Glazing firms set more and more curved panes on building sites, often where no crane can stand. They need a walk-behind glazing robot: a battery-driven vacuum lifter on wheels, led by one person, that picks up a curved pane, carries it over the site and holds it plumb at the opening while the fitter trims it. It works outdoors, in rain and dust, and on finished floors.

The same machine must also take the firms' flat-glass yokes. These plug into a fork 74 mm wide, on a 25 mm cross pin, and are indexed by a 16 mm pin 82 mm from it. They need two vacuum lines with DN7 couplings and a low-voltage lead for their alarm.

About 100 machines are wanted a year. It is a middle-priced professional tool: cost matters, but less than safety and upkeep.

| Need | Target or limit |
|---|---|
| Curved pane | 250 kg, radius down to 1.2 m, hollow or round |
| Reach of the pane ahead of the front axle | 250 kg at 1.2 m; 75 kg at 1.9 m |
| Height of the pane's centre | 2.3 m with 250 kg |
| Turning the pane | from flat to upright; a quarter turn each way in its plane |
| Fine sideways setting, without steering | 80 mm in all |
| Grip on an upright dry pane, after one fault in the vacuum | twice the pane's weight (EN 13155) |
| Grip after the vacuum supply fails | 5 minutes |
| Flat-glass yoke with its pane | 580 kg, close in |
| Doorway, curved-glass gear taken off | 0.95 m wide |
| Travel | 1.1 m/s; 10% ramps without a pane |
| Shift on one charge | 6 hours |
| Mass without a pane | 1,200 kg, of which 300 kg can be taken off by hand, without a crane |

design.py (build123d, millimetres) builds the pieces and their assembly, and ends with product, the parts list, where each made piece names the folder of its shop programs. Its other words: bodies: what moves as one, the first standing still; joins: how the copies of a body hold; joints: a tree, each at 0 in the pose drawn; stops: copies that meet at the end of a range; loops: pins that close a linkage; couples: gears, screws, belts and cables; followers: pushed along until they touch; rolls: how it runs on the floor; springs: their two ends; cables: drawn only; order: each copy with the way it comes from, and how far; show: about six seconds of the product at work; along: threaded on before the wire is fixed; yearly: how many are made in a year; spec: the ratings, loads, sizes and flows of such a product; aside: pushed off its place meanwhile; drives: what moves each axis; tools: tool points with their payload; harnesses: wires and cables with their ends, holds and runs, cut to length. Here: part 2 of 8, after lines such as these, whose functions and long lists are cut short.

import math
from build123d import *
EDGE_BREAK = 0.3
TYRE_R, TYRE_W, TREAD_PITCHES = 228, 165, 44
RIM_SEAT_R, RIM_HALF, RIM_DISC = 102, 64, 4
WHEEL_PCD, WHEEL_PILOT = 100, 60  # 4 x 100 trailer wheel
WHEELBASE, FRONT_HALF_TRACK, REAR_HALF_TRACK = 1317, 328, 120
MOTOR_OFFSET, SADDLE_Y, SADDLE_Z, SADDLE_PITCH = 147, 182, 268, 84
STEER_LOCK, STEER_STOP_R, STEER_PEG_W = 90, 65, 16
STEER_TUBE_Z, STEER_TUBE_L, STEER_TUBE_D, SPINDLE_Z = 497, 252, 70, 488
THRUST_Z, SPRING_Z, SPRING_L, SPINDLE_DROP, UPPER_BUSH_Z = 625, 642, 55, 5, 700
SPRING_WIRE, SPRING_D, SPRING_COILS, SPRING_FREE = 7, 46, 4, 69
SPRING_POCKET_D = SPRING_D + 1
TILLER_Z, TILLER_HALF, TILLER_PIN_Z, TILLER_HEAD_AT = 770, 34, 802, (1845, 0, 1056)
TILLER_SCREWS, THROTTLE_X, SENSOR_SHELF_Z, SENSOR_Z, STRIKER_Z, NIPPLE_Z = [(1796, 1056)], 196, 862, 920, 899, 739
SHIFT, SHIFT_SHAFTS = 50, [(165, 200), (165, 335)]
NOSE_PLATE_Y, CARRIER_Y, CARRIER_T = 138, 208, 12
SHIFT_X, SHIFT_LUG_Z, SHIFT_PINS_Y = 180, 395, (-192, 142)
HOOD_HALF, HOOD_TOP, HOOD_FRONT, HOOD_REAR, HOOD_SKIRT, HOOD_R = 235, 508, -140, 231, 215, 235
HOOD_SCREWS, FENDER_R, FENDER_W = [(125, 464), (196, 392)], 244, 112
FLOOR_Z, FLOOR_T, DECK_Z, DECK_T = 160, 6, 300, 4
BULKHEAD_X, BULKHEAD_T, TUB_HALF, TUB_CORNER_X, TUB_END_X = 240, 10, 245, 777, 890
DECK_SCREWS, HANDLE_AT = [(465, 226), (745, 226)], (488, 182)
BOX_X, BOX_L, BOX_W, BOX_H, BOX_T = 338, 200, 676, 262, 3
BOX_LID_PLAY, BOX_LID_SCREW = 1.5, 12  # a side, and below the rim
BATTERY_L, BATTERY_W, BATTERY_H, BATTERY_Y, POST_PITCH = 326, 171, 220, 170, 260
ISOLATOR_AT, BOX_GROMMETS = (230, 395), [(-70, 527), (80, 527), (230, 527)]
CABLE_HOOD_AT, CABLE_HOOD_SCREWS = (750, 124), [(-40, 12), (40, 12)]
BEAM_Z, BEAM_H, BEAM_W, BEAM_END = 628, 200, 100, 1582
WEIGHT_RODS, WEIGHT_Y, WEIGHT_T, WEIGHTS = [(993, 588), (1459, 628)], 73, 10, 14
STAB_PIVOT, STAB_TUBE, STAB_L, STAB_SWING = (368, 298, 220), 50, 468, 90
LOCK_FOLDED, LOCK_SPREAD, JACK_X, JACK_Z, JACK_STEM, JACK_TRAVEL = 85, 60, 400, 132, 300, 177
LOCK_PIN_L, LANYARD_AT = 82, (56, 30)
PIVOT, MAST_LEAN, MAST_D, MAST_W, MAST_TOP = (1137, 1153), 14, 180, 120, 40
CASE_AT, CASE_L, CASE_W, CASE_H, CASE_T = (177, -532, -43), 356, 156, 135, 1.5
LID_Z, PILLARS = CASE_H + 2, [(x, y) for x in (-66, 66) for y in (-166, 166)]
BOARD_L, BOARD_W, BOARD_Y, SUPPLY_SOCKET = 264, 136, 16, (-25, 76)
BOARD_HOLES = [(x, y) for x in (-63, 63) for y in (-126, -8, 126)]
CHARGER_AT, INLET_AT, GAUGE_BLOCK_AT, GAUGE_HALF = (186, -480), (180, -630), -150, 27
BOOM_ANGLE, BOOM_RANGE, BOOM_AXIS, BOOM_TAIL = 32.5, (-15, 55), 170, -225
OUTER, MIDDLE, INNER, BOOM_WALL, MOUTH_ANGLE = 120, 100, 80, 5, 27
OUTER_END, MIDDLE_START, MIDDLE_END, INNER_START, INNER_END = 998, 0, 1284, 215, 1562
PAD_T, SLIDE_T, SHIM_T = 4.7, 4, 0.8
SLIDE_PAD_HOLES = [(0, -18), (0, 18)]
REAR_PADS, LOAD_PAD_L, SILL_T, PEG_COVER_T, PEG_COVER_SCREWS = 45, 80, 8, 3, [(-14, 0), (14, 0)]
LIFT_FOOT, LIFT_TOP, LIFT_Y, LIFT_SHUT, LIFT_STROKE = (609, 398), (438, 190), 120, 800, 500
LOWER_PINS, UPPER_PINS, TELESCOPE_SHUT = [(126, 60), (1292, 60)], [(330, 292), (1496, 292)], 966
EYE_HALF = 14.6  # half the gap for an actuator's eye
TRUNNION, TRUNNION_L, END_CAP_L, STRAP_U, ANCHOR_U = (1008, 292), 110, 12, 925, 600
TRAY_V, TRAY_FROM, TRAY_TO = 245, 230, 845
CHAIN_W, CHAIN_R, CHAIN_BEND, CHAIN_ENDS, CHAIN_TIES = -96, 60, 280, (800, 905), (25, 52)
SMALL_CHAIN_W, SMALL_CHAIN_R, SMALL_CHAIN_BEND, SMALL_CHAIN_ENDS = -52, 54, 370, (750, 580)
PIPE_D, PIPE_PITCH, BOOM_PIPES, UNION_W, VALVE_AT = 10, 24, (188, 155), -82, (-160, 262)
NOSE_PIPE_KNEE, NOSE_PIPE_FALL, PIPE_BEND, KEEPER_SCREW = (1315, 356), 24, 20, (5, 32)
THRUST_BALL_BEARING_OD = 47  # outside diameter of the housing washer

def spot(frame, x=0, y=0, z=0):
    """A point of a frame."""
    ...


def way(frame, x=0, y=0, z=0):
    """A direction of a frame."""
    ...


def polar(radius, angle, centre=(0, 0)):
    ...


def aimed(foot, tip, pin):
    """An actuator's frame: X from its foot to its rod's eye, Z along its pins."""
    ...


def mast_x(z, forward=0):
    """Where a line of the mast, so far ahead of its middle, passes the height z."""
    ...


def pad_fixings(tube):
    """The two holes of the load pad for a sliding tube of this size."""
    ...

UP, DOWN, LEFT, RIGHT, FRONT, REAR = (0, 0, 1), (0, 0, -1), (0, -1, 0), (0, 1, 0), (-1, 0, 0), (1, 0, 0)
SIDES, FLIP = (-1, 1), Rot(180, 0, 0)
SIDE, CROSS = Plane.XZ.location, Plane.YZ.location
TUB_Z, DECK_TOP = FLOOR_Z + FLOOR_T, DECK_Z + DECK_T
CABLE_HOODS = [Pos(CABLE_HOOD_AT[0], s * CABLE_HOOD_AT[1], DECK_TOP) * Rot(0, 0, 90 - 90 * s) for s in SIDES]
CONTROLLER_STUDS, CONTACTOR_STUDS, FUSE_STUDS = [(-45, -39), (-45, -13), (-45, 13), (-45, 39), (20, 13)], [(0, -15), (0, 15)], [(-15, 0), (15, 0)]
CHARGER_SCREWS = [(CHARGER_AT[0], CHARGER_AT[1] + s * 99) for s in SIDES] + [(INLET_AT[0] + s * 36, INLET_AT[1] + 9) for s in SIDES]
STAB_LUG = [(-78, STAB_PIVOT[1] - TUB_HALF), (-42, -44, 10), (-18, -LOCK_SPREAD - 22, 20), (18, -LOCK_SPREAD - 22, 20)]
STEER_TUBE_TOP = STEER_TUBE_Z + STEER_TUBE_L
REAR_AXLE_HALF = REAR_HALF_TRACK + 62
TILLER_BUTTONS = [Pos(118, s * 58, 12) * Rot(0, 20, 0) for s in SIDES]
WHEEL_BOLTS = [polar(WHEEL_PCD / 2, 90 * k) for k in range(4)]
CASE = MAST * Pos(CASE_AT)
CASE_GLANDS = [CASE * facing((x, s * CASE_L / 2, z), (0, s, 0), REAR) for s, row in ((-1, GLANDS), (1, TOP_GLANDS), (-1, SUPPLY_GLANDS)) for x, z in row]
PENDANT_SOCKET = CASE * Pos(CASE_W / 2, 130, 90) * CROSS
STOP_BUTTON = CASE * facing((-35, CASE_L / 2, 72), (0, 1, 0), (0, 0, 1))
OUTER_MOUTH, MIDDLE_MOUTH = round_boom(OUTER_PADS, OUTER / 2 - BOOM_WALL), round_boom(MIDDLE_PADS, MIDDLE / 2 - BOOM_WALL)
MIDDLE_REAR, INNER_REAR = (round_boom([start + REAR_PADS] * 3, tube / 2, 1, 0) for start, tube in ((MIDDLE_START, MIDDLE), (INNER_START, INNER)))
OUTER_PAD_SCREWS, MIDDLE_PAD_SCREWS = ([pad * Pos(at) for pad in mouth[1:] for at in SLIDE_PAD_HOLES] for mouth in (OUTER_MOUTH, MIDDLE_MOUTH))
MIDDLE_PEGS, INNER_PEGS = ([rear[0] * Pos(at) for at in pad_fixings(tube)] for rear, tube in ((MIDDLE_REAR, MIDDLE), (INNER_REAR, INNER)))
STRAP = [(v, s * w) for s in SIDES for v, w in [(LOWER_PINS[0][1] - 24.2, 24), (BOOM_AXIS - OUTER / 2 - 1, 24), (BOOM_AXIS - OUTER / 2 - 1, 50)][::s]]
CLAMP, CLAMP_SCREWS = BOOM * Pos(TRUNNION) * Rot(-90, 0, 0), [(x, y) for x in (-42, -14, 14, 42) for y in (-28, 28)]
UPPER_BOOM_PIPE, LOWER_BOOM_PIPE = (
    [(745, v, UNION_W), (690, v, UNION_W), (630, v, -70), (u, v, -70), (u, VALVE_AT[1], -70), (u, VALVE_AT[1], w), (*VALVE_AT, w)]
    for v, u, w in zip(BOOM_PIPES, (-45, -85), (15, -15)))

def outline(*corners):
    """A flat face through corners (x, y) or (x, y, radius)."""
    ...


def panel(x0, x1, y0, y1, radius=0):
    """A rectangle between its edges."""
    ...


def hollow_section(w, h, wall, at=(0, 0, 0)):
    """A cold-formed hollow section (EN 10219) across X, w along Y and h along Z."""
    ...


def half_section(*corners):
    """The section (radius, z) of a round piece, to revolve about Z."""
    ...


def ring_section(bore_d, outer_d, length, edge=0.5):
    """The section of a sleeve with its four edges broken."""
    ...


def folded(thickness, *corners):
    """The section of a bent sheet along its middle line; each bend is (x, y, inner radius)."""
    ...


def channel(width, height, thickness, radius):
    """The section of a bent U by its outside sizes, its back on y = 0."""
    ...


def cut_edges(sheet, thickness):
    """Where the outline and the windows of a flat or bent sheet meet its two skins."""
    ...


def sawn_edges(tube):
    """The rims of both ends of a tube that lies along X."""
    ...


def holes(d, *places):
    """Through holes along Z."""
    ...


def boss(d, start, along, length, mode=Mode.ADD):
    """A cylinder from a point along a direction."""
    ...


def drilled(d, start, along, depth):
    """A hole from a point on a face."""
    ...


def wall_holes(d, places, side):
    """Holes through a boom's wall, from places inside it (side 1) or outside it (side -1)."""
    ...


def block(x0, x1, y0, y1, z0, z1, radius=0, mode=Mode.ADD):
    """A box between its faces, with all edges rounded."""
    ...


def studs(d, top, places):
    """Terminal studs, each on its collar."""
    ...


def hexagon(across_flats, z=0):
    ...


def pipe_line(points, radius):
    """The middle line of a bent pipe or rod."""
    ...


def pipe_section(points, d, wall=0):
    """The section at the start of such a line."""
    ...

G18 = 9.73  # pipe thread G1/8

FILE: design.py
def make_deck_cover(as_cut=False):
    lift = [(LIFT_FOOT[0] - 32, 12), (LIFT_FOOT[0] - 32, 176, 4), (LIFT_FOOT[0] + 32, 176, 4), (LIFT_FOOT[0] + 32, 12)]
    cable_way = [(700, 12), (700, 112, 12), (800, 112, 12), (800, 68)]
    battery_way = [(444, 116, 3), (498, 116, 12), (498, 12, 3)]  # open to the middle, so that the cover slides on past the leads
    with BuildPart() as cover:
        extrude(outline(*lift, *cable_way, (TUB_END_X - 3, 68, 2), (TUB_CORNER_X, TUB_HALF, 16), (444, TUB_HALF, 3), *battery_way), DECK_T)
        holes(6.6, *DECK_SCREWS)
        holes(11, HANDLE_AT)
        holes(5, *[spot(CABLE_HOODS[1], *at)[:2] for at in CABLE_HOOD_SCREWS])
        if not as_cut:
            chamfer(cut_edges(cover, DECK_T), EDGE_BREAK)  # brushed
    return cover.part


def make_cable_hood():
    """Roofs the cable way of a deck cover; the cables come in from the middle."""
    high, reach, half = 45, 52, 60
    with BuildPart() as hood:
        extrude(CROSS * folded(2, (-reach, high - 1), (-1, high - 1, 2), (-1, 1, 2), (22, 1)), half - 4, both=True)
        extrude(Pos(0, -4, high) * SIDE * Rot(0, 0, 180) * channel(2 * half, high - 0.5, 2, 2), reach - 4, dir=LEFT)
        holes(5.5, *CABLE_HOOD_SCREWS)
    return hood.part


def make_shift_guide_plate():
    # Carries two bushes of the side shift. The pair is welded on two mandrels, and its bores are then reamed in line
    with BuildPart() as plate:
        extrude(outline((BULKHEAD_X, TUB_Z + 6), (BULKHEAD_X, DECK_Z - 8), (225, DECK_Z - 8, 10), (215, SHIFT_LUG_Z - 15),
            (125, SHIFT_LUG_Z - 15, 15), (125, FLOOR_Z, 25), (205, FLOOR_Z, 20)), 20)
        holes(44, *SHIFT_SHAFTS)
    return plate.part


def make_shift_lug():
    with BuildPart() as lug:
        extrude(panel(-28, 28, -16, 16, 3), 15)
        holes(10, (0, 0))
    return lug.part


def make_shift_anchor():
    with BuildPart() as anchor:
        block(-28, 28, -15, 15, -15, 15)
        holes(10, (0, 0))
    return anchor.part


def make_shift_bridge():
    # Stands over an eye of the shift actuator and holds the pin's upper end
    with BuildPart() as shift_bridge:
        block(-13, 13, -28, 28, -40, 0)
        block(-13, 13, -14.3, 14.3, -28.3, 0, mode=Mode.SUBTRACT)
        holes(12.2, (0, 0))
    return shift_bridge.part


def make_battery_tray(as_cut=False):
    with BuildPart() as tray:
        extrude(panel(-BOX_L / 2 - 2, BOX_L / 2 + 2, -BOX_W / 2 - 2, BOX_W / 2 + 2, 4), DECK_T)
        holes(8, (0, 0))
        if not as_cut:
            chamfer(cut_edges(tray, DECK_T), EDGE_BREAK)  # brushed
    return tray.part


def make_battery_box(as_cut=False):
    with BuildPart() as box:
        extrude(Pos(-BOX_L / 2, 0) * Rot(0, 0, -90) * channel(BOX_W, BOX_L - BOX_T, BOX_T, 3), BOX_H)
        drilled(5.5, (-BOX_L / 2, 0, BOX_H - BOX_LID_SCREW), REAR, BOX_T)
        if not as_cut:
            chamfer(cut_edges(box, BOX_T), EDGE_BREAK)  # brushed before bending
    return box.part


def make_battery_box_back(as_cut=False):
    with BuildPart() as back:
        extrude(panel(1 - BOX_W / 2, BOX_W / 2 - 1, DECK_TOP, DECK_TOP + BOX_H), BOX_T)
        holes(5.5, (0, DECK_TOP + BOX_H - BOX_LID_SCREW), *[(ISOLATOR_AT[0], ISOLATOR_AT[1] + s * 44) for s in SIDES])
        holes(28, *BOX_GROMMETS)
        if not as_cut:
            chamfer(cut_edges(back, BOX_T), EDGE_BREAK)  # brushed
    return back.part


def make_battery_lid(as_cut=False):
    long, wide = (size + 2 * (BOX_LID_PLAY + 2) for size in (BOX_L, BOX_W))
    with BuildPart() as lid:
        extrude(SIDE * channel(long, 24, 2, 2), wide / 2 - 4, both=True)
        extrude(CROSS * channel(wide, 24, 2, 2), long / 2 - 4, both=True)
        drilled(11, (-long / 2, 0, BOX_LID_SCREW + 2.1), REAR, long)  # the thumb screws' collars pass, and seat on the box
        if not as_cut:
            chamfer(cut_edges(lid, 2), EDGE_BREAK)  # brushed before bending
    return lid.part


def make_thumb_screw():
    with BuildPart() as screw:
        revolve(half_section((0, -10), (2.5, -10), (2.5, 0), (5, 0), (5, 7.5, 1), (10, 7.5, 0.5), (10, 11.5, 0.5), (0, 11.5)), Axis.Z)
    return screw.part


def make_battery_clamp():
    # It lies between two posts, and so is of plastic
    with BuildPart() as clamp:
        block(-34, 34, -20, 20, 0, 10)
        holes(9, (0, 0))
    return clamp.part


def make_lift_beam(as_cut=False):
    with BuildPart() as beam:
        extrude(hollow_section(50, 70, 5), 166, both=True)
        drilled(6, (100, 0, -35), UP, 5)
        if not as_cut:
            fillet(sawn_edges(beam), EDGE_BREAK)  # brushed
    return beam.part


def make_lift_beam_cap():
    with BuildPart() as cap:
        extrude(panel(-23, 23, -33, 33, 8), 4)
    return cap.part


def make_lift_foot_lug():
    low = DECK_Z + 70 - LIFT_FOOT[1]
    with BuildPart() as lug:
        extrude(outline((-19, low), (19, low), (19, 19, 19), (-19, 19, 19)), 10)
        holes(12.2, (0, 0))
    return lug.part


def make_rear_beam():
    with BuildPart() as beam:
        extrude(hollow_section(BEAM_H, BEAM_W, 5, (BEAM_END, 0, 0)), -600)
        split(bisect_by=Plane((mast_x(BEAM_Z, -MAST_D / 2), 0, 0), z_dir=polar(1, -MAST_LEAN)))
        holes(25, (WEIGHT_RODS[1][0], 0))
        drilled(STEER_TUBE_D + 0.4, (WHEELBASE, BEAM_H / 2, 0), LEFT, BEAM_H)
    return beam.part


def make_lifting_eye_plate():
    low, top = BEAM_Z - BEAM_H / 2 - 4, BEAM_Z + BEAM_H / 2
    with BuildPart() as plate:
        extrude(outline((-54, low, 12), (54, low, 12), (54, top + 5, 30), (26, top + 78, 36), (-26, top + 78, 36), (-54, top + 5, 30)), 12)
        holes(46, (0, top + 38))
    return plate.part


def make_weight_rod():
    half = WEIGHT_Y + WEIGHTS * WEIGHT_T - 3
    with BuildPart() as rod:
        boss(25, (-half, 0, 0), REAR, 2 * half)
        for s in SIDES:
            drilled(12, (s * half, 0, 0), (-s, 0, 0), 28)
    return rod.part


def make_weight_collar():
    """Welded to its rod in the chamfer, which is dressed flush."""
    with BuildPart() as collar:
        revolve(half_section((12.55, 0), (22, 0), (22.5, 0.5), (22.5, 11.5), (22, 12), (16.5, 12), (12.55, 8)), Axis.Z)
    return collar.part


def make_weight(as_cut=False):
    with BuildPart() as weight:
        extrude(outline((938, 719, 14), (1579, 719, 18), (1579, 496, 14), (1070, 491, 130), (1016, 320, 14), (846, 322, 12)), WEIGHT_T)
        extrude(panel(1182, 1332, 672, 700, 14), WEIGHT_T, mode=Mode.SUBTRACT)
        holes(26, WEIGHT_RODS[0])
        # The rods' pitch crosses a weld, so the rear hole is a slot that takes 4 either way
        with BuildSketch(aimed((*WEIGHT_RODS[1], 0), (*WEIGHT_RODS[0], 0), UP)):
            SlotOverall(34, 26)
        extrude(amount=WEIGHT_T, mode=Mode.SUBTRACT)
        if not as_cut:
            chamfer(cut_edges(weight, WEIGHT_T), EDGE_BREAK)  # brushed
    return weight.part


def make_charger_plate(as_cut=False):
    """Carries the control box on one face, and charger and mains plug under a roof on the other."""
    top, middle = CASE_AT[1] + CASE_L / 2 + 14, CASE_AT[2] - 3
    with BuildPart() as plate:
        extrude(CROSS * Pos(0, 0, MAST_D / 2) * folded(6, (top - 372, middle), (top, middle, 10), (top, -97)), 172)
        holes(4.5, *[(CASE_AT[0] + x, CASE_AT[1] + y) for x, y in PILLARS])
        holes(5, *CHARGER_SCREWS)
        if not as_cut:
            chamfer(cut_edges(plate, 6), EDGE_BREAK)  # brushed before bending
    return plate.part


def make_tie_bridge():
    with BuildPart() as tie_bridge:
        extrude(outline((-17, 0), (-6, 0), (-6, 4), (6, 4), (6, 0), (17, 0), (17, 8, 3), (-17, 8, 3)), 2, both=True)
    return tie_bridge.part


# ---- Stabilisers


def make_upper_stabiliser_lug():
    with BuildPart() as lug:
        extrude(outline(*STAB_LUG, (38, -26, 20), (LOCK_FOLDED + 22, -22, 20), (LOCK_FOLDED + 22, STAB_LUG[0][1])), 12)
        holes(16, (0, 0))
        holes(16.5, (LOCK_FOLDED, 0), (0, -LOCK_SPREAD))
        holes(4, LANYARD_AT)
    return lug.part


def make_lower_stabiliser_lug():
    with BuildPart() as lug:
        extrude(outline(*STAB_LUG, (40, -20, 40), (40, STAB_LUG[0][1])), 8)
        holes(20.2, (0, 0))
        holes(16.5, (0, -LOCK_SPREAD))
    return lug.part


def make_stabiliser_stop():
    with BuildPart() as stop:
        extrude(panel(-8, 8, -26, 26), 5, both=True)
    return stop.part


def make_stabiliser_arm():
    with BuildPart() as arm:
        extrude(hollow_section(STAB_TUBE, STAB_TUBE, 4, (-22, 0, 0)), STAB_L + 22)
        holes(30, (0, 0))
        holes(24, (JACK_X, 0))
        holes(16.5, (LOCK_FOLDED, 0), (LOCK_SPREAD, 0))
    return arm.part


def make_stabiliser_sleeve():
    with BuildPart() as sleeve:
        revolve(ring_section(20.2, 29.8, 51.6), Axis.Z)
    return sleeve.part


def make_stabiliser_end():
    with BuildPart() as stabiliser_end:
        extrude(panel(-23, 23, -23, 23, 6), 12)
        holes(12, (0, 0))
    return stabiliser_end.part


def make_stabiliser_roller():
    with BuildPart() as roller:
        revolve(half_section((8.2, 0), (46, 0), (50, 4), (50, 35.5), (46, 39.5), (12.5, 39.5), (12.5, 29.5), (8.2, 29.5)), Axis.Z)
    return roller.part


def make_jack_nut():
    with BuildPart() as nut:
        revolve(half_section((8, -5), (16, -5), (16, 0), (11.9, 0), (11.9, 50), (11.4, 51), (8, 51)), Axis.Z)
    return nut.part


def make_jack_plate():
    with BuildPart() as plate:
        extrude(panel(-28, 28, -23, 23, 3), 4)
        holes(32, (0, 0))
    return plate.part


def make_lock_pin():
    """With the arm spread it goes through both lugs and both walls. Its lanyard is tied through the head."""
    with BuildPart() as pin:
        revolve(half_section((0, -LOCK_PIN_L), (6, -LOCK_PIN_L), (8, 4 - LOCK_PIN_L), (8, 0), (11, 0), (11, 13), (10, 14), (0, 14)), Axis.Z)
        drilled(4, (-11, 0, 8), REAR, 22)
    return pin.part


def make_jack_foot():
    with BuildPart() as foot:
        revolve(half_section((0, 0), (40, 0), (40, 4), (13, 9), (13, 14), (8, 14), (8, JACK_STEM + 7), (0, JACK_STEM + 7)), Axis.Z)
    return foot.part


def make_star_knob():
    with BuildPart() as knob:
        with BuildSketch(Plane.XY.offset(8)):
            Circle(32)
            with PolarLocations(38, 7):
                Circle(11, mode=Mode.SUBTRACT)
        extrude(amount=14)
        boss(28, (0, 0, 0), UP, 8)
        drilled(16, (0, 0, 0), UP, 15)
    return knob.part


def make_yoke_handle():
    """A handle of the robot's own yoke, stowed on the deck."""
    with BuildPart() as handle:
        revolve(half_section((0, -12), (5, -12), (5, 0), (18, 0), (18, 6), (14, 12), (14, 130), (11, 136), (11, 195, 5), (0, 195)), Axis.Z)
    return handle.part


# ---- Front axle, side shift and hood


def make_shift_shaft():
    end = [(0, CARRIER_Y - 18), (6, CARRIER_Y - 18), (6, CARRIER_Y + 11), (11.5, CARRIER_Y + 11), (12.45, CARRIER_Y + 10), (12.45, CARRIER_Y),
        (19, CARRIER_Y), (19.96, CARRIER_Y - 2)]
    with BuildPart() as shaft:
        revolve(half_section(*end, *[(r, -z) for r, z in reversed(end)]), Axis.Z)
    return shaft.part


def make_carrier_plate():
    with BuildPart() as plate:
        extrude(outline((-66, 261, 5), (70, 261, 25), (110, 168, 20), (212, 168, 20), (212, 482, 10), (112, 482, 25), (-66, 335, 20)), CARRIER_T)
        holes(25, *SHIFT_SHAFTS)
        holes(8, *HOOD_SCREWS)
    return plate.part


def make_saddle_plate():
    with BuildPart() as plate:
        extrude(panel(-60, 60, SADDLE_Y - CARRIER_Y, CARRIER_Y - SADDLE_Y, 2), 20)
        holes(10, *[(s * SADDLE_PITCH / 2, 0) for s in SIDES])
    return plate.part


def make_hood(as_cut=False):
    with BuildPart() as hood:
        extrude(folded(2, (HOOD_REAR, HOOD_TOP - 1), (HOOD_FRONT + 1, HOOD_TOP - 1, HOOD_R - 2), (HOOD_FRONT + 1, HOOD_SKIRT)), HOOD_HALF, both=True)
        if not as_cut:
            chamfer(cut_edges(hood, 2), EDGE_BREAK)  # brushed before rolling
    return hood.part


def make_hood_side(as_cut=False):
    axle_way = [(-38, HOOD_SKIRT), (-38, TYRE_R + 38, 36), (38, TYRE_R + 38, 36), (38, HOOD_SKIRT)]
    with BuildPart() as hood_side:
        extrude(outline((HOOD_REAR, HOOD_TOP - 2), (HOOD_FRONT + 2, HOOD_TOP - 2, HOOD_R - 2), (HOOD_FRONT + 2, HOOD_SKIRT), *axle_way,
            (HOOD_REAR, HOOD_SKIRT, 5)), 2)
        holes(9, *HOOD_SCREWS)
        if not as_cut:
            chamfer(cut_edges(hood_side, 2), EDGE_BREAK)  # brushed
    return hood_side.part


def make_fender(as_cut=False):
    """Rolled through 96 degrees about the axle, with a short flat at each end."""
    middle = FENDER_R + 1
    with BuildPart() as fender:
        extrude(folded(2, polar(14, -66, polar(middle, 24)), (*polar(middle / math.cos(math.radians(48)), 72), FENDER_R),
            polar(14, 210, polar(middle, 120))), FENDER_W)
        if not as_cut:
            chamfer(cut_edges(fender, 2), EDGE_BREAK)  # brushed before rolling
    return fender.part


def make_hood_boss():
    with BuildPart() as hood_boss:
        revolve(ring_section(9, 20, 12.8), Axis.Z)
    return hood_boss.part


def make_transaxle_housing():
    # Gear case with reduction and differential, axle tubes and saddles
    with BuildPart() as housing:
        with BuildSketch(Plane.XZ.offset(-90)):
            Circle(100)
            with Locations((0, MOTOR_OFFSET)):
                Circle(68)
            Polygon((-97, 22), (97, 22), (66, MOTOR_OFFSET + 15), (-66, MOTOR_OFFSET + 15), align=None)
        extrude(amount=50, both=True)
        for angle in range(150, 391, 40):
            x, z = polar(100, angle)
            boss(18, (x, 70, z), RIGHT, 40)
        boss(104, (0, 26, 0), RIGHT, 126)
        boss(60, (0, -305, 0), RIGHT, 610)
        for s in SIDES:
            block(-55, 55, s * SADDLE_Y - 20, s * SADDLE_Y + 20, SADDLE_Z - TYRE_R - 14, SADDLE_Z - TYRE_R)
            holes(10.5, *[(k * SADDLE_PITCH / 2, s * SADDLE_Y) for k in SIDES])
            drilled(30.1, (0, s * 305, 0), (0, -s, 0), 140)
            drilled(44.1, (0, s * 295, 0), (0, -s, 0), 16.2)
    return housing.part


def make_drive_motor_and_brake():
    with BuildPart() as brake:
        revolve(half_section((0, 0), (64, 0), (64, 185, 8), (52, 185), (52, 236, 6), (0, 236)), Axis.Z)
        block(50, 74, -62, -22, 110, 170, 3)
    return brake.part


def make_half_shaft():
    with BuildPart() as shaft:
        revolve(half_section((0, -160), (15, -160), (15, -49.1), (22, -49.1), (22, -33.1), (15, -33.1), (15, -21), (32, -21), (32, -14), (64, -14),
            (64, 0), (29.9, 0), (29.9, 10, 2), (0, 10)), Axis.Z)
        extrude(hexagon(30, 10), 12)
        boss(18, (0, 0, 22), UP, 5)
        holes(12, *WHEEL_BOLTS)
    return shaft.part


def make_rim():
    seat, half = RIM_SEAT_R, RIM_HALF
    outside = [(seat + 13, -half - 6), (seat + 13, -half), (seat, -half), (seat, -36), (seat - 14, -24), (seat - 14, 24), (seat, 36), (seat, half),
        (seat + 13, half), (seat + 13, half + 6, 3)]
    inside = [(seat - 3, half + 4, 6), (seat - 3, 38, 4), (seat - 17, 26, 4), (seat - 19, 14, 3), (74, 14, 5), (66, RIM_DISC, 3),
        (WHEEL_PILOT / 2, RIM_DISC), (WHEEL_PILOT / 2, 0), (68, 0), (76, 10), (seat - 17, 10), (seat - 17, -26), (seat - 3, -38),
        (seat - 3, -half - 4, 6)]
    with BuildPart() as rim:
        revolve(half_section(*outside, *inside), Axis.Z)
        holes(13, *WHEEL_BOLTS)
        boss(8, (*polar(92, 35), 31), (*polar(-1, 35), 1.4), 32)  # valve
    return rim.part

def make_tyre():
    half, step = TYRE_W / 2, 360 / TREAD_PITCHES
    ring = [(174, half), (175, half - 1), (177, half - 1), (178, half)]
    wall = [(RIM_SEAT_R, RIM_HALF - 12), (RIM_SEAT_R, RIM_HALF), (RIM_SEAT_R + 14, RIM_HALF), (140, half, 50), *ring, (190, half, 60),
        (TYRE_R - 7, half - 9), (TYRE_R - 1, 52)]
    grooves = [(TYRE_R - 7, 51), (TYRE_R - 7, 46), (TYRE_R, 45), (TYRE_R, 19), (TYRE_R - 7, 18), (TYRE_R - 7, 13), (TYRE_R, 12)]
    side = [(TYRE_R - 18, half - 12, 25), (140, half - 12), *wall, *grooves]
    zigzag = [(0, -half), (0, -49), (11, -16), (0, 0), (11, 16), (0, 49), (0, half)]
    with BuildPart() as tyre:
        revolve(half_section(*side, *[(c[0], -c[1], *c[2:]) for c in reversed(side)]), Axis.Z)
        groove = CROSS * Pos(0, 0, TYRE_R - 10) * outline(*[(a - 5, z) for a, z in zigzag], *[(a + 5, z) for a, z in reversed(zigzag)])
        add([Rot(0, 0, k * step) * Solid.extrude(groove, (12, 0, 0)) for k in range(TREAD_PITCHES)], mode=Mode.SUBTRACT)
    return tyre.part


# ---- Steering


def make_steering_tube():
    """From below: seats for a seal and a bush, the step that the spring's seat bears on, the spring's pocket, and the upper bush and seal."""
    top, flange = STEER_TUBE_L, BEAM_Z - BEAM_H / 2 - STEER_TUBE_Z
    r, step, bush = STEER_TUBE_D / 2, SPRING_Z - STEER_TUBE_Z, UPPER_BUSH_Z - STEER_TUBE_Z
    outside = [(41, 0), (42, 1), (42, flange), (r, flange), (r, top - 1), (r - 1, top)]
    upper = [(19, top), (18.49, top - 0.5), (18.49, top - 4), (17.5, top - 4), (17, top - 5), (17, bush), (16, bush), (16, step + SPRING_L)]
    pocket = SPRING_POCKET_D / 2
    lower = [(pocket, step + SPRING_L), (pocket, step), (25.2, step), (25.2, 48), (27.5, 48), (27.5, 9), (28, 8), (35.99, 8), (35.99, 0.5), (36.5, 0)]
    with BuildPart() as tube:
        revolve(half_section(*outside, *upper, *lower), Axis.Z)
        drilled(6, (0, -r, NIPPLE_Z - STEER_TUBE_Z), RIGHT, r)
    return tube.part


def make_steering_peg():
    # Its foot spans the beam from wall to wall, and its tip ends 20 above the treads
    top, half = BEAM_Z - BEAM_H / 2, STEER_PEG_W / 2
    with BuildPart() as peg:
        extrude(outline((-40, top), (-half, SPINDLE_Z + 4, 10), (-half, SPINDLE_Z - 12), (half, SPINDLE_Z - 12), (half, SPINDLE_Z + 4, 10), (40, top)),
            6, both=True)
    return peg.part


def make_steering_spindle():
    """It turns and slides in two bushes. Its spigot centres stop plate and post for welding; its top takes the striker screw."""
    # The thick journal runs on well above the lower bush, so that the thrust bearing's shoulder is spared most of the wheels' moment
    thrust, collar, top = THRUST_Z - SPINDLE_Z, STEER_TUBE_TOP + SPINDLE_DROP - SPINDLE_Z, STRIKER_Z - 17 - SPINDLE_Z
    neck = TILLER_Z + 66 - SPINDLE_Z
    with BuildPart() as spindle:
        revolve(half_section((0, -22), (9, -22), (9.95, -21), (9.95, 0), (24.98, 0), (24.98, thrust - 2), (24, thrust), (14.99, thrust),
            (14.99, collar - 1), (14.7, collar), (13.98, collar), (13.98, neck), (10, neck + 4), (10, top - 1), (9, top), (4, top), (4, top - 20),
            (0, top - 20)), Axis.Z)
        drilled(10, (0, -14, TILLER_PIN_Z - SPINDLE_Z), RIGHT, 28)
    return spindle.part


def make_spring_seat():
    # The thrust bearing's housing washer is pressed into it. It carries the tube's step as long as the rear axle is well loaded
    r = THRUST_BALL_BEARING_OD / 2 - 0.01
    with BuildPart() as seat:
        revolve(half_section((15.25, 0.4), (15.65, 0), (r, 0), (r, -2.2), (r + 0.3, -2.5), (24.6, -2.5), (24.9, -2.2), (24.9, 5.6), (24.5, 6),
            (15.65, 6), (15.25, 5.6)), Axis.Z)
    return seat.part


def make_overload_spring():
    # 103 N/mm and 1.44 kN as fitted: it lifts the chassis off the seat once the rear wheels carry less than 185 kg
    with BuildPart() as spring:
        boss(SPRING_D, (0, 0, 0), UP, SPRING_L)
        holes(SPRING_D - 2 * SPRING_WIRE, (0, 0))
    return spring.part


def make_steering_collar():
    """Under the tiller's block; it roofs the upper seal, and ends the spindle's drop on the tube."""
    with BuildPart() as collar:
        revolve(ring_section(28.2, 44, TILLER_Z + 4 - STEER_TUBE_TOP - SPINDLE_DROP), Axis.Z)
    return collar.part


def make_steering_stop_plate():
    # After a quarter turn either way, one of its ears meets the peg
    hub, tip, face = STEER_STOP_R - 13, STEER_STOP_R + 13, STEER_PEG_W / 2
    half = [(40, tip, 12), (face, tip, 3), (face, hub, 3), (-hub, hub, hub)]
    with BuildPart() as plate:
        extrude(outline(*half, *[(x, -y, r) for x, y, r in reversed(half)]), 10)
        holes(20.2, (0, 0))
    return plate.part


def make_steering_post():
    with BuildPart() as post:
        boss(48, (-32, 0, 0), REAR, SPINDLE_Z - 10 - TYRE_R + 32)
        holes(32, (0, 0))
        drilled(20, (SPINDLE_Z - 10 - TYRE_R, 0, 0), FRONT, 14)
    return post.part


def make_rear_axle():
    shoulder, step, tip = REAR_HALF_TRACK - 40, REAR_HALF_TRACK + 34, REAR_AXLE_HALF
    end = [(0, tip), (6.5, tip), (8, tip - 1.5), (8, step), (12, step), (12.49, step - 0.5), (12.49, shoulder), (15.9, shoulder)]
    with BuildPart() as axle:
        revolve(half_section(*end, *[(r, -z) for r, z in reversed(end)]), Axis.Z)
    return axle.part


def make_rear_hub():
    """Seats for two bearings 6005, and the wheel's pilot."""
    pilot = WHEEL_PILOT / 2 - 0.1
    with BuildPart() as hub:
        revolve(half_section((24, -40), (30, -40), (32, -14), (64, -14), (64, -1), (63, 0), (pilot, 0), (pilot, 43), (pilot - 1, 44), (24, 44),
            (23.49, 43.5), (23.49, 24), (20, 24), (20, -28), (23.49, -28), (23.49, -39.5)), Axis.Z)
        holes(12, *WHEEL_BOLTS)
    return hub.part


def make_hub_spacer():
    with BuildPart() as spacer:
        revolve(ring_section(25.3, 31, 52), Axis.Z)
    return spacer.part


def make_hub_cap():
    # Its sheet skirt is 0.3 oversize and springs into the hub; it is drawn nearly as fitted
    with BuildPart() as cap:
        revolve(half_section((22.5, -6), (23.53, -6), (23.53, 0), (26, 0), (26, 2), (23, 2), (22, 22, 6), (0, 22), (0, 21), (21, 21, 5), (22, 1)),
            Axis.Z)
    return cap.part


def make_tiller_block():
    with BuildPart() as tiller_block:
        block(-44, 36, -TILLER_HALF, TILLER_HALF, 4, 64)
        holes(28, (0, 0))
        drilled(10, (0, -TILLER_HALF, TILLER_PIN_Z - TILLER_Z), RIGHT, 2 * TILLER_HALF)
    return tiller_block.part


def make_tiller_plate():
    under = [(1270, TILLER_Z, 4), (1551, TILLER_Z, 170), (1699, 1022, 170), (1845, 1022, 3)]
    with BuildPart() as plate:
        extrude(outline(*under, (1845, 1090, 3), (1642, 1090, 240), (1487, 838, 100), (1270, 838, 4)), 6)
        holes(11, (WHEELBASE, TILLER_PIN_Z))
        holes(9, *TILLER_SCREWS)
    return plate.part


def make_tiller_strip():
    with BuildPart() as strip:
        extrude(folded(3, (WHEELBASE + 36, 831), (1491, 831, 105), (1646, 1083, 232), (1843, 1083)), TILLER_HALF, both=True)
    return strip.part


def make_tiller_head():
    rows = [(0, 42, -34, 38), (50, 52, -30, 46), (100, 62, -26, 52), (170, 54, -26, 52), (228, 46, -26, 44)]  # along, half width, bottom, top
    with BuildPart() as head:
        loft([CROSS * Pos(0, 0, x) * panel(-half, half, low, top, 18) for x, half, low, top in rows])
        x, half, low, top = rows[3]
        extrude(CROSS * Pos(0, 0, x) * (panel(-70, 70, -40, 70) - panel(1 - half, half - 1, low + 1, top - 1, 17)), 1, mode=Mode.SUBTRACT)  # the cover's seam
        block(-65, 0, -TILLER_HALF, TILLER_HALF, -20, 20)
        boss(44, (40, -58, 0), RIGHT, 116)
        boss(40, (THROTTLE_X, -58, 10), RIGHT, 116)
        for s in SIDES:
            drilled(8, (TILLER_SCREWS[0][0] - TILLER_HEAD_AT[0], s * TILLER_HALF, 0), (0, -s, 0), 16)
        with Locations(*TILLER_BUTTONS):
            Box(36, 12, 12, mode=Mode.SUBTRACT)
        block(-73, -65, -25, -5, -10, 10, 2)  # socket
    return head.part


def make_tiller_button():
    with BuildPart() as button:
        block(-18, 18, -6, 6, -6, 6, 3)
    return button.part


def make_tiller_grip():
    """One of the two loops, from the head's neck round to its throttle."""
    loop = [(40, 58, 0), (40, 85, 0), (110, 185, 0), (THROTTLE_X, 185, 0), (THROTTLE_X, 100, 0)]
    with BuildPart() as grip:
        sweep(pipe_section(loop, 32), pipe_line(loop, 50))
    return grip.part


def make_throttle():
    with BuildPart() as throttle:
        extrude(outline((-48, 0, 10), (0, -27, 25), (48, 0, 10), (0, 27, 25)), 42)
        fillet(throttle.edges().group_by(Axis.Z)[-1], 6)
    return throttle.part


def make_belly_button():
    with BuildPart() as button:
        loft([CROSS * Pos(0, 0, x) * panel(-half, half, low, top, 18) for x, half, low,
            top in ((228, 46, -26, 44), (250, 44, -22, 41), (260, 34, -12, 32))])
    return button.part


def make_sensor_shelf():
    front = mast_x(SENSOR_SHELF_Z + 6, -MAST_D / 2)
    with BuildPart() as shelf:
        extrude(outline((front, -44), (1352, -44, 8), (1352, 44, 8), (front, 44)), 6)
        holes(23, (WHEELBASE, 0))
    return shelf.part


def make_sensor_web():
    low = SENSOR_SHELF_Z + 6
    with BuildPart() as web:
        extrude(outline((mast_x(low, -MAST_D / 2), low), (1291, low), (1291, 978), (1278, 978), (1258, 915, 30), (mast_x(915, -MAST_D / 2), 915)), 3,
            both=True)
    return web.part


def make_sensor_plate():
    with BuildPart() as plate:
        extrude(outline((-36, SENSOR_SHELF_Z + 6), (36, SENSOR_SHELF_Z + 6), (36, 980, 6), (-36, 980, 6)), 6)
        holes(5, *[(s * 28, SENSOR_Z + 28) for s in SIDES])
    return plate.part


def make_overload_switch():
    with BuildPart() as switch:
        block(-20, 22, -21, 21, 0, 55, 3)
        block(-20, -16, -35, 35, 18, 38)
        boss(16, (0, 0, 0), DOWN, 9)
        drilled(8.1, (0, 0, -9), UP, 22)
        for s in SIDES:
            drilled(5.5, (-20, s * 28, 28), REAR, 4)
    return switch.part


def make_overload_switch_plunger():
    """The striker screw is set to hold it 3 mm in; the contact opens when it has come out by 2."""
    with BuildPart() as plunger:
        revolve(half_section((0, 0), (4, 0, 2), (4, 25), (0, 25)), Axis.Z)
    return plunger.part


# ---- Supply, controls and the robot's own vacuum


def make_battery():
    with BuildPart() as battery:
        block(-BATTERY_W / 2, BATTERY_W / 2, -BATTERY_L / 2, BATTERY_L / 2, 0, BATTERY_H, 5)
        for s in SIDES:
            boss(20, (0, s * POST_PITCH / 2, BATTERY_H), UP, 3)
            drilled(8, (0, s * POST_PITCH / 2, BATTERY_H + 3), DOWN, 15)
    return battery.part


def make_battery_rod():
    with BuildPart() as rod:
        boss(8, (0, 0, 0), DOWN, 252)
    return rod.part


def make_mast_grommet():
    with BuildPart() as grommet:
        revolve(half_section((11.5, -8), (15.5, -8), (15.5, -6), (14, -6), (14, 0), (17, 0), (17, 2.5, 2), (11.5, 2.5)), Axis.Z)
    return grommet.part


def make_grommet():
    with BuildPart() as grommet:
        revolve(half_section((10, -5), (16, -5), (16, -3), (14, -3), (14, 0), (17, 0), (17, 3, 2), (10, 3)), Axis.Z)
    return grommet.part


def make_isolator():
    with BuildPart() as isolator:
        block(-22, 22, -52, 52, 0, 4)
        block(-22, 22, -36, 36, 0, 36, 4)
        boss(26, (0, 0, 36), UP, 8)
        block(-5, 5, -30, 14, 42, 56, 3)
        holes(5.5, (0, -44), (0, 44))
    return isolator.part


def make_traction_controller():
    with BuildPart() as controller:
        block(-80, 80, -50, 50, 0, 4)
        block(-62, 62, -50, 50, 0, 44, 4)
        studs(6, 44, CONTROLLER_STUDS)
        block(-15, 5, -40, -20, 40, 50, 2)  # socket
        holes(5.5, (-72, 0), (72, 0))
    return controller.part


def make_contactor():
    with BuildPart() as contactor:
        block(-20, 20, -46, 46, 0, 4)
        block(-22, 22, -28, 28, 0, 56, 4)
        studs(6, 56, CONTACTOR_STUDS)
        holes(5.5, (0, -38), (0, 38))
    return contactor.part


def make_fuse_holder():
    with BuildPart() as holder:
        block(-8, 8, -29, 29, 0, 4)
        block(-28, 28, -13, 13, 0, 22, 2)
        studs(5, 22, FUSE_STUDS)
        holes(5.5, (0, -22), (0, 22))
    return holder.part


def make_vacuum_pump():
    with BuildPart() as pump:
        block(-80, 80, -25, 25, 0, 4)
        boss(60, (-62, 0, 33), REAR, 75)
        block(10, 62, -34, 34, 0, 92, 5)
        boss(14, (62, 0, 60), REAR, 4)
        holes(5.5, (-72, 0), (72, 0))
    return pump.part


def make_control_box():
    # The four corner seams are filled with sealant after coating; they are drawn open, as the brake leaves them
    with BuildPart() as box:
        extrude(SIDE * channel(CASE_W, CASE_H, CASE_T, CASE_T), CASE_L / 2 - 3, both=True)
        extrude(CROSS * channel(CASE_L, CASE_H, CASE_T, CASE_T), CASE_W / 2 - 3, both=True)
        holes(4.5, *PILLARS)
        holes(7.1, *[(x, BOARD_Y + y) for x, y in BOARD_HOLES])
        for gland in (*CASE_GLANDS, PENDANT_SOCKET):
            drilled(16.2, spot(CASE.inverse() * gland), way(CASE.inverse() * gland, z=-1), CASE_T)
        drilled(22.3, spot(CASE.inverse() * STOP_BUTTON), LEFT, CASE_T)
    return box.part


def make_control_box_lid(as_cut=False):
    with BuildPart() as lid:
        extrude(panel(-CASE_W / 2 - 3, CASE_W / 2 + 3, -CASE_L / 2 - 3, CASE_L / 2 + 3, 4), CASE_T)
        holes(4.5, *PILLARS)
        if not as_cut:
            chamfer(cut_edges(lid, CASE_T), EDGE_BREAK)  # brushed
    return lid.part


def make_lid_gasket():
    # Drawn free; the box's edge sinks a third of the way in when the lid lies on its pillars
    with BuildPart() as gasket:
        extrude(panel(-CASE_W / 2 - 3, CASE_W / 2 + 3, -CASE_L / 2 - 3, CASE_L / 2 + 3, 4), -3)
        extrude(panel(5 - CASE_W / 2, CASE_W / 2 - 5, 5 - CASE_L / 2, CASE_L / 2 - 5), -3, mode=Mode.SUBTRACT)
    return gasket.part


def make_lid_pillar():
    long = LID_Z - CASE_T
    with BuildPart() as pillar:
        boss(10, (0, 0, 0), REAR, long)
        drilled(4, (0, 0, 0), REAR, 13)
        drilled(4, (long, 0, 0), FRONT, 13)
    return pillar.part


def make_control_board():
    with BuildPart() as board:
        extrude(panel(-BOARD_W / 2, BOARD_W / 2, -BOARD_L / 2, BOARD_L / 2), 1.6)
        holes(4.3, *BOARD_HOLES)
        holes(3, *[(SUPPLY_SOCKET[0] + s * 6.17, SUPPLY_SOCKET[1] - 3.18) for s in SIDES])  # pegs of the Mega-Fit socket
    return board.part


def make_cable_gland():
    with BuildPart() as gland:
        extrude(hexagon(19), 4)
        revolve(half_section((0, -8), (8, -8), (8, 6), (10, 6), (10, 22, 5), (0, 22)), Axis.Z)
        holes(6.6, (0, 0))
    return gland.part


def make_pendant_socket():
    with BuildPart() as socket:
        extrude(hexagon(19), 4)
        revolve(half_section((0, -10), (8, -10), (8, 4), (7, 4), (7, 9), (0, 9)), Axis.Z)
    return socket.part


def make_emergency_stop_body():
    with BuildPart() as body:
        revolve(half_section((0, -47), (10.5, -47), (10.5, -13), (11, -13), (11, 0), (14.75, 0), (14.75, 11, 1), (9.15, 11), (9.15, 5), (0, 5)),
            Axis.Z)
    return body.part


def make_emergency_stop_button():
    with BuildPart() as button:
        revolve(half_section((0, 10), (9, 10), (9, 20), (20, 20, 1.5), (20, 36, 8), (0, 36)), Axis.Z)
    return button.part


def make_charger():
    with BuildPart() as charger:
        block(-50, 50, -92, 92, 0, 48, 8)
        block(-20, 20, -106, 106, 0, 4.5)
        with Locations((0, 0, 48)), GridLocations(9, 0, 8, 1):
            Box(3, 160, 3, mode=Mode.SUBTRACT)
        holes(5.5, (0, -99), (0, 99))
    return charger.part


def make_mains_plug():
    with BuildPart() as plug:
        block(-42, 42, 0, 18, 0, 4.5)
        block(-30, 30, -45, 30, 0, 48, 8)
        revolve(Pos(0, 0, 25) * outline((0, -45), (24, -45), (24, -85), (20, -92), (19, -160), (15, -165), (15, -190, 4), (0, -190)),
            Axis((0, 0, 25), RIGHT))
        block(-42, -26, -70, -25, 12, 38, 4)
        boss(16, (-30, -10, 26), FRONT, 12)  # gland
        holes(5.5, (-36, 9), (36, 9))
    return plug.part


def make_gauge_block():
    """Two passages, each from a pump's hose inside the mast to a gauge and to the hose for the boom."""
    with BuildPart() as gauge_block:
        block(-45, 45, -40, 40, 0, 25)
        holes(6.6, (0, -28), (0, 28))
        for x in (-GAUGE_HALF, GAUGE_HALF):
            drilled(8, (x, 40, 12.5), LEFT, 64)
            drilled(G18, (x, 40, 12.5), LEFT, 8)
            for start, along in (((x, 12, 0), UP), ((x, -18, 25), DOWN)):
                drilled(5, start, along, 13)
                drilled(G18, start, along, 7)
    return gauge_block.part


def make_vacuum_gauge():
    with BuildPart() as gauge:
        revolve(half_section((0, -6), (G18 / 2, -6), (G18 / 2, 0), (7, 0), (7, 10), (21, 10), (22, 34), (19, 34), (19, 31), (0, 31)), Axis.Z)
    return gauge.part


def make_hose_fitting():
    with BuildPart() as fitting:
        extrude(hexagon(14), 5)
        boss(13.8, (0, 0, 5), UP, 16)
        boss(G18, (0, 0, 0), DOWN, 6)
        holes(6, (0, 0))
    return fitting.part


def make_hose_end():
    with BuildPart() as hose_end:
        extrude(hexagon(17), 9)
        revolve(half_section((0, -6), (G18 / 2, -6), (G18 / 2, 9), (6, 9), (6, 12), (9, 12), (9, 36, 1), (0, 36)), Axis.Z)
        holes(6, (0, 0))
    return hose_end.part


# ---- Outer boom


def make_outer_boom(as_cut=False):
    with BuildPart() as boom:
        extrude(hollow_section(OUTER, OUTER, BOOM_WALL, (BOOM_TAIL, BOOM_AXIS, 0)), 1400)
        split(bisect_by=Plane((OUTER_END, BOOM_AXIS, 0), z_dir=polar(-1, MOUTH_ANGLE)))
        wall_holes(10, [OUTER_MOUTH[0] * Pos(at) for at in pad_fixings(MIDDLE)], 1)
        wall_holes(6.6, OUTER_PAD_SCREWS[2:], 1)
        wall_holes(6, OUTER_PAD_SCREWS[:2], 1)
        for s in SIDES:
            drilled(5, (STRAP_U, BOOM_AXIS - OUTER / 2, s * 40), RIGHT, BOOM_WALL)
            drilled(5, (VALVE_AT[0] - 35, BOOM_AXIS + OUTER / 2, s * 40), LEFT, BOOM_WALL)
        if not as_cut:
            fillet(sawn_edges(boom), EDGE_BREAK)  # brushed
    return boom.part


def make_outer_sill():
    # Backs the wall under the load pad
    with BuildPart() as sill:
        extrude(panel(-32, 32, 7 - OUTER / 2, OUTER / 2 - 7, 3), SILL_T)
        holes(10, *pad_fixings(MIDDLE))
        holes(6, *PEG_COVER_SCREWS)
    return sill.part


def make_boom_end_plate():
    with BuildPart() as plate:
        extrude(panel(-57, 57, -57, 57, 8), 4)
    return plate.part


def make_cheek_packer():
    """A doubler on the boom's wall, welded all round; it stands out beyond the cheek, so that the cheek's own fillet has a land."""
    with BuildPart() as packer:
        extrude(panel(-85, 352, 121, 156, 6), 3)
    return packer.part


def make_boom_cheek():
    with BuildPart() as cheek:
        extrude(outline((-74, 146, 8), (-76, -146, 68), (345, 146, 8)), 10)
        holes(30, (0, 0))
        holes(12.2, LOWER_PINS[0])
        holes(8, KEEPER_SCREW)
    return cheek.part


def make_boom_pin():
    with BuildPart() as pin:
        revolve(half_section((0, 0), (14, 0), (14.97, 1), (14.97, 152), (13.5, 155), (0, 155)), Axis.Z)
    return pin.part


def make_pin_keeper():
    reach = math.hypot(*KEEPER_SCREW)
    with BuildPart() as keeper:
        extrude(outline((-27, -36, 26), (reach + 16, -12, 15), (reach + 16, 12, 15), (-27, 36, 26)), 6)
        holes(30.2, (0, 0))
        holes(9, (reach, 0))
    return keeper.part


def make_long_spacer():
    # Welded to a cheek, it carries the bolt right up to the actuator's eye
    long = OUTER / 2 + 3 - EYE_HALF
    with BuildPart() as spacer:
        boss(24, (0, 0, 0), REAR, long)
        drilled(12.2, (0, 0, 0), REAR, long)
    return spacer.part


def make_lower_crosshead():
    # The rod's end stands in the cross hole, so the long pin is sheared and not bent
    half = MIDDLE / 2 - 0.6
    with BuildPart() as crosshead:
        boss(42, (-half, 0, 0), REAR, 2 * half)
        drilled(12.2, (-half, 0, 0), REAR, 2 * half)
        holes(29, (0, 0))
    return crosshead.part


def make_upper_crosshead():
    half = INNER / 2 - 0.6
    with BuildPart() as crosshead:
        boss(42, (-half, 0, 0), REAR, 2 * half)
        drilled(12.2, (-half, 0, 0), REAR, 2 * half)
        holes(29, (0, 0))
    return crosshead.part


def make_lift_bridge():
    with BuildPart() as lift_bridge:
        extrude(panel(-38, 38, -LIFT_Y - 29, LIFT_Y + 29, 6), TRAY_V - BOOM_AXIS - OUTER / 2)
    return lift_bridge.part


def make_bridge_web():
    top = BOOM_AXIS + OUTER / 2
    with BuildPart() as web:
        extrude(outline((top - 33, OUTER / 2), (top, OUTER / 2), (top, LIFT_Y - 25), (top - 20, LIFT_Y - 25)), 4, both=True)
    return web.part


def make_lift_top_lug():
    top = BOOM_AXIS + OUTER / 2 - LIFT_TOP[1]
    with BuildPart() as lug:
        extrude(outline((-34, top), (-34, 15, 10), (-14, -20, 20), (14, -20, 20), (34, 15, 10), (34, top)), 10)
        holes(12.2, (0, 0))
    return lug.part


def make_chain_tray(as_cut=False):
    with BuildPart() as tray:
        extrude(CROSS * Pos(0, 0, TRAY_FROM) * folded(3, (TRAY_V + 1.5, -40), (TRAY_V + 1.5, -130, 3), (TRAY_V + 18, -130)), TRAY_TO - TRAY_FROM)
        for u, w in ((CHAIN_ENDS[0] - 12, CHAIN_W), (SMALL_CHAIN_ENDS[0] - 12, SMALL_CHAIN_W)):
            drilled(5.5, (u, TRAY_V, w), RIGHT, 3)
        if not as_cut:
            chamfer(cut_edges(tray, 3), EDGE_BREAK)  # brushed before bending
    return tray.part


def make_tray_foot():
    with BuildPart() as foot:
        extrude(panel(BOOM_AXIS + OUTER / 2, TRAY_V, -120, -30), 8)
    return foot.part


def make_pipe_bracket():
    with BuildPart() as bracket:
        extrude(outline((140, -OUTER / 2), (140, UNION_W - 12, 5), (203, UNION_W - 12, 5), (203, -OUTER / 2)), 4)
        holes(10.4, *[(v, UNION_W) for v in BOOM_PIPES])
    return bracket.part


def make_tail_bracket():
    """Carries both pipes ahead of the release valve."""
    low, top = BOOM_AXIS + OUTER / 2, VALVE_AT[1] + 14
    with BuildPart() as bracket:
        extrude(outline((low, -30), (top, -30, 6), (top, 30, 6), (low, 30)), 4)
        holes(10.4, *[(VALVE_AT[1], s * 15) for s in SIDES])
    return bracket.part


def make_upper_boom_pipe():
    with BuildPart() as pipe:
        sweep(pipe_section(UPPER_BOOM_PIPE, PIPE_D, 1.5), pipe_line(UPPER_BOOM_PIPE, PIPE_BEND))
    return pipe.part


def make_lower_boom_pipe():
    with BuildPart() as pipe:
        sweep(pipe_section(LOWER_BOOM_PIPE, PIPE_D, 1.5), pipe_line(LOWER_BOOM_PIPE, PIPE_BEND))
    return pipe.part


def make_release_valve():
    low = BOOM_AXIS + OUTER / 2 - VALVE_AT[1]
    with BuildPart() as valve:
        block(-48, -22, low, low + 5, -48, 48)
        block(-58, -14, low, 14, -30, 30, 3)
        boss(8, (-36, 0, -30), DOWN, 22)
        boss(28, (-36, 0, -52), DOWN, 16)
        boss(8, (-58, 4, 0), FRONT, 62)
        with Locations((-126, 4, 0)):
            Sphere(10)
        for s in SIDES:
            boss(19, (10, 0, s * 15), FRONT, 112)
            boss(16, (-93, 0, s * 15), polar(1, 237), 50)
            drilled(PIPE_D, (10, 0, s * 15), FRONT, 10)
            drilled(5.5, (-35, low, s * 40), RIGHT, 5)
    return valve.part


def make_actuator_strap():
    with BuildPart() as strap:
        extrude(CROSS * folded(2, STRAP[0], *[(*corner, 3) for corner in STRAP[1:-1]], STRAP[-1]), 14, both=True)
        for s in SIDES:
            drilled(5.5, (0, STRAP[0][0] - 1, s * 40), RIGHT, 2)
    return strap.part


def make_pendant_arm():
    with BuildPart() as arm:
        extrude(outline((-28, 38, 10), (-48, 70, 10), (-128, 2, 6), (-104, -26, 6)), 8)
    return arm.part


def make_pendant_holder():
    with BuildPart() as holder:
        extrude(SIDE * channel(76, 36, 3, 3), 88, both=True)
    return holder.part


def make_pendant():
    with BuildPart() as pendant:
        block(-31, 31, -90, 110, 0, 26, 6)
        boss(14, (0, -90, 13), LEFT, 25)
        with Locations((0, 18, 26)), GridLocations(26, 26, 2, 6):
            Cylinder(9, 3)
    return pendant.part


def make_slide_pad():
    # Shut in between two tubes; the tips of two screws stand in its holes
    with BuildPart() as pad:
        block(-22, 22, -28, 28, -SLIDE_T, 0)
        holes(6.2, *SLIDE_PAD_HOLES)
    return pad.part


def make_pad_shim():
    with BuildPart() as shim:
        extrude(panel(-22, 22, -28, 28, 2), SHIM_T)
        holes(6.2, *SLIDE_PAD_HOLES)
    return shim.part


def make_button_shim():
    with BuildPart() as shim:
        boss(54, (0, 0, 0), UP, SHIM_T)
        holes(16.4, (0, 0))
    return shim.part


def make_wide_load_pad():
    # Greased; as wide as the middle tube's flat, so that the load goes into the side walls
    half = MIDDLE / 2 - 2 * BOOM_WALL
    with BuildPart() as pad:
        block(-LOAD_PAD_L / 2, LOAD_PAD_L / 2, -half, half, -PAD_T, 0)
        holes(10, *pad_fixings(MIDDLE))
    return pad.part


def make_narrow_load_pad():
    # The same for the inner tube
    half = INNER / 2 - 2 * BOOM_WALL
    with BuildPart() as pad:
        block(-LOAD_PAD_L / 2, LOAD_PAD_L / 2, -half, half, -PAD_T, 0)
        holes(10, *pad_fixings(INNER))
    return pad.part


def make_pad_peg():
    # Takes a rear load pad along with its tube; it is shut in between the tubes
    with BuildPart() as peg:
        revolve(half_section((0, -4.5), (3.5, -4.5), (4.04, -3.5), (4.04, 0), (5.04, 0), (5.04, 3.4), (4.5, 4.2), (0, 4.2)), Axis.Z)
    return peg.part


def make_mouth_peg():
    # Goes through sill and wall into a mouth's load pad. It is acetal too, shortened and worn with the pad: no metal can reach the tube
    top = SILL_T + BOOM_WALL + PAD_T - 0.5
    with BuildPart() as peg:
        revolve(half_section((0, 0), (4.5, 0), (4.95, 0.5), (4.95, top - 0.5), (4.5, top), (0, top)), Axis.Z)
    return peg.part


def make_peg_cover():
    # Keeps a mouth's two pegs in
    with BuildPart() as cover:
        extrude(panel(-23, 23, -38, 38, 6), PEG_COVER_T)
        holes(6.6, *PEG_COVER_SCREWS)
    return cover.part


def make_slide_button():
    # Its spigot sits in a hole near the rear end of a sliding tube
    with BuildPart() as button:
        revolve(half_section((0, -5), (7.5, -5), (8.03, -4.5), (8.03, 0), (27, 0), (27, SLIDE_T - 1), (25, SLIDE_T), (0, SLIDE_T)), Axis.Z)
    return button.part

# ---- Middle boom


def make_middle_boom(as_cut=False):
    with BuildPart() as boom:
        extrude(hollow_section(MIDDLE, MIDDLE, BOOM_WALL, (MIDDLE_START, BOOM_AXIS, 0)), 1400)
        split(bisect_by=Plane((MIDDLE_END, BOOM_AXIS, 0), z_dir=polar(-1, MOUTH_ANGLE)))
        wall_holes(10, [MIDDLE_MOUTH[0] * Pos(at) for at in pad_fixings(INNER)], 1)
        wall_holes(6.6, MIDDLE_PAD_SCREWS[2:], 1)
        wall_holes(6, MIDDLE_PAD_SCREWS[:2], 1)
        wall_holes(8, MIDDLE_PEGS, -1)
        wall_holes(16, MIDDLE_REAR[1:], -1)
        if not as_cut:
            fillet(sawn_edges(boom), EDGE_BREAK)  # brushed
    return boom.part


def make_middle_sill():
    # Backs the wall under the load pad
    with BuildPart() as sill:
        extrude(panel(-32, 32, 7 - MIDDLE / 2, MIDDLE / 2 - 7, 3), SILL_T)
        holes(10, *pad_fixings(INNER))
        holes(6, *PEG_COVER_SCREWS)
    return sill.part


def make_outer_collar():
    lean = 50 * math.tan(math.radians(MOUTH_ANGLE))
    with BuildPart() as collar:
        extrude(Pos(OUTER_END, BOOM_AXIS) * outline((lean - 4, -50, 4), (-lean - 4, 50, 4), (-lean - 72, 50, 4), (lean - 72, -50, 4)), 6)
        holes(6, *[spot(place)[:2] for place in OUTER_PAD_SCREWS[4:]])
    return collar.part


def make_middle_collar():
    """Stiffens the mouth, takes the lower actuator's rod, and reaches back to carry the upper actuator."""
    with BuildPart() as collar:
        extrude(outline((1252, 254, 15), (1122, 310, 40), (988, 314, 12), (988, 268, 12), (1098, 266, 40), (1196, 224, 15), (1243, 106, 10),
            (1268, 100, 10), (1272, 40, 18), (1313, 40, 18), (1313, 112, 10), (1257, 216, 20)), 10)
        holes(12.2, LOWER_PINS[1], TRUNNION)
        holes(6, *[spot(place)[:2] for place in MIDDLE_PAD_SCREWS[4:]])
    return collar.part


def make_trunnion_block():
    """Its floor lies in the lower seat of the actuator's tube. Each trunnion screw stands with its shoulder in a reamed counterbore."""
    half = TRUNNION_L / 2
    with BuildPart() as trunnion_block:
        block(-half, half, -49, 49, -31, 19)
        block(-half, half, -20.1, 20.1, -20, 19, mode=Mode.SUBTRACT)
        for s in SIDES:
            drilled(10, (0, s * 49, 0), (0, -s, 0), 25)
            drilled(12, (0, s * 49, 0), (0, -s, 0), 4.8)
        for x, y in CLAMP_SCREWS:
            drilled(6, (x, y, 19), DOWN, 15)
    return trunnion_block.part


def make_trunnion_cap():
    """It lies in the upper seat."""
    with BuildPart() as cap:
        extrude(panel(-TRUNNION_L / 2, TRUNNION_L / 2, -38, 38, 4), 6)
        holes(6.6, *CLAMP_SCREWS)
    return cap.part
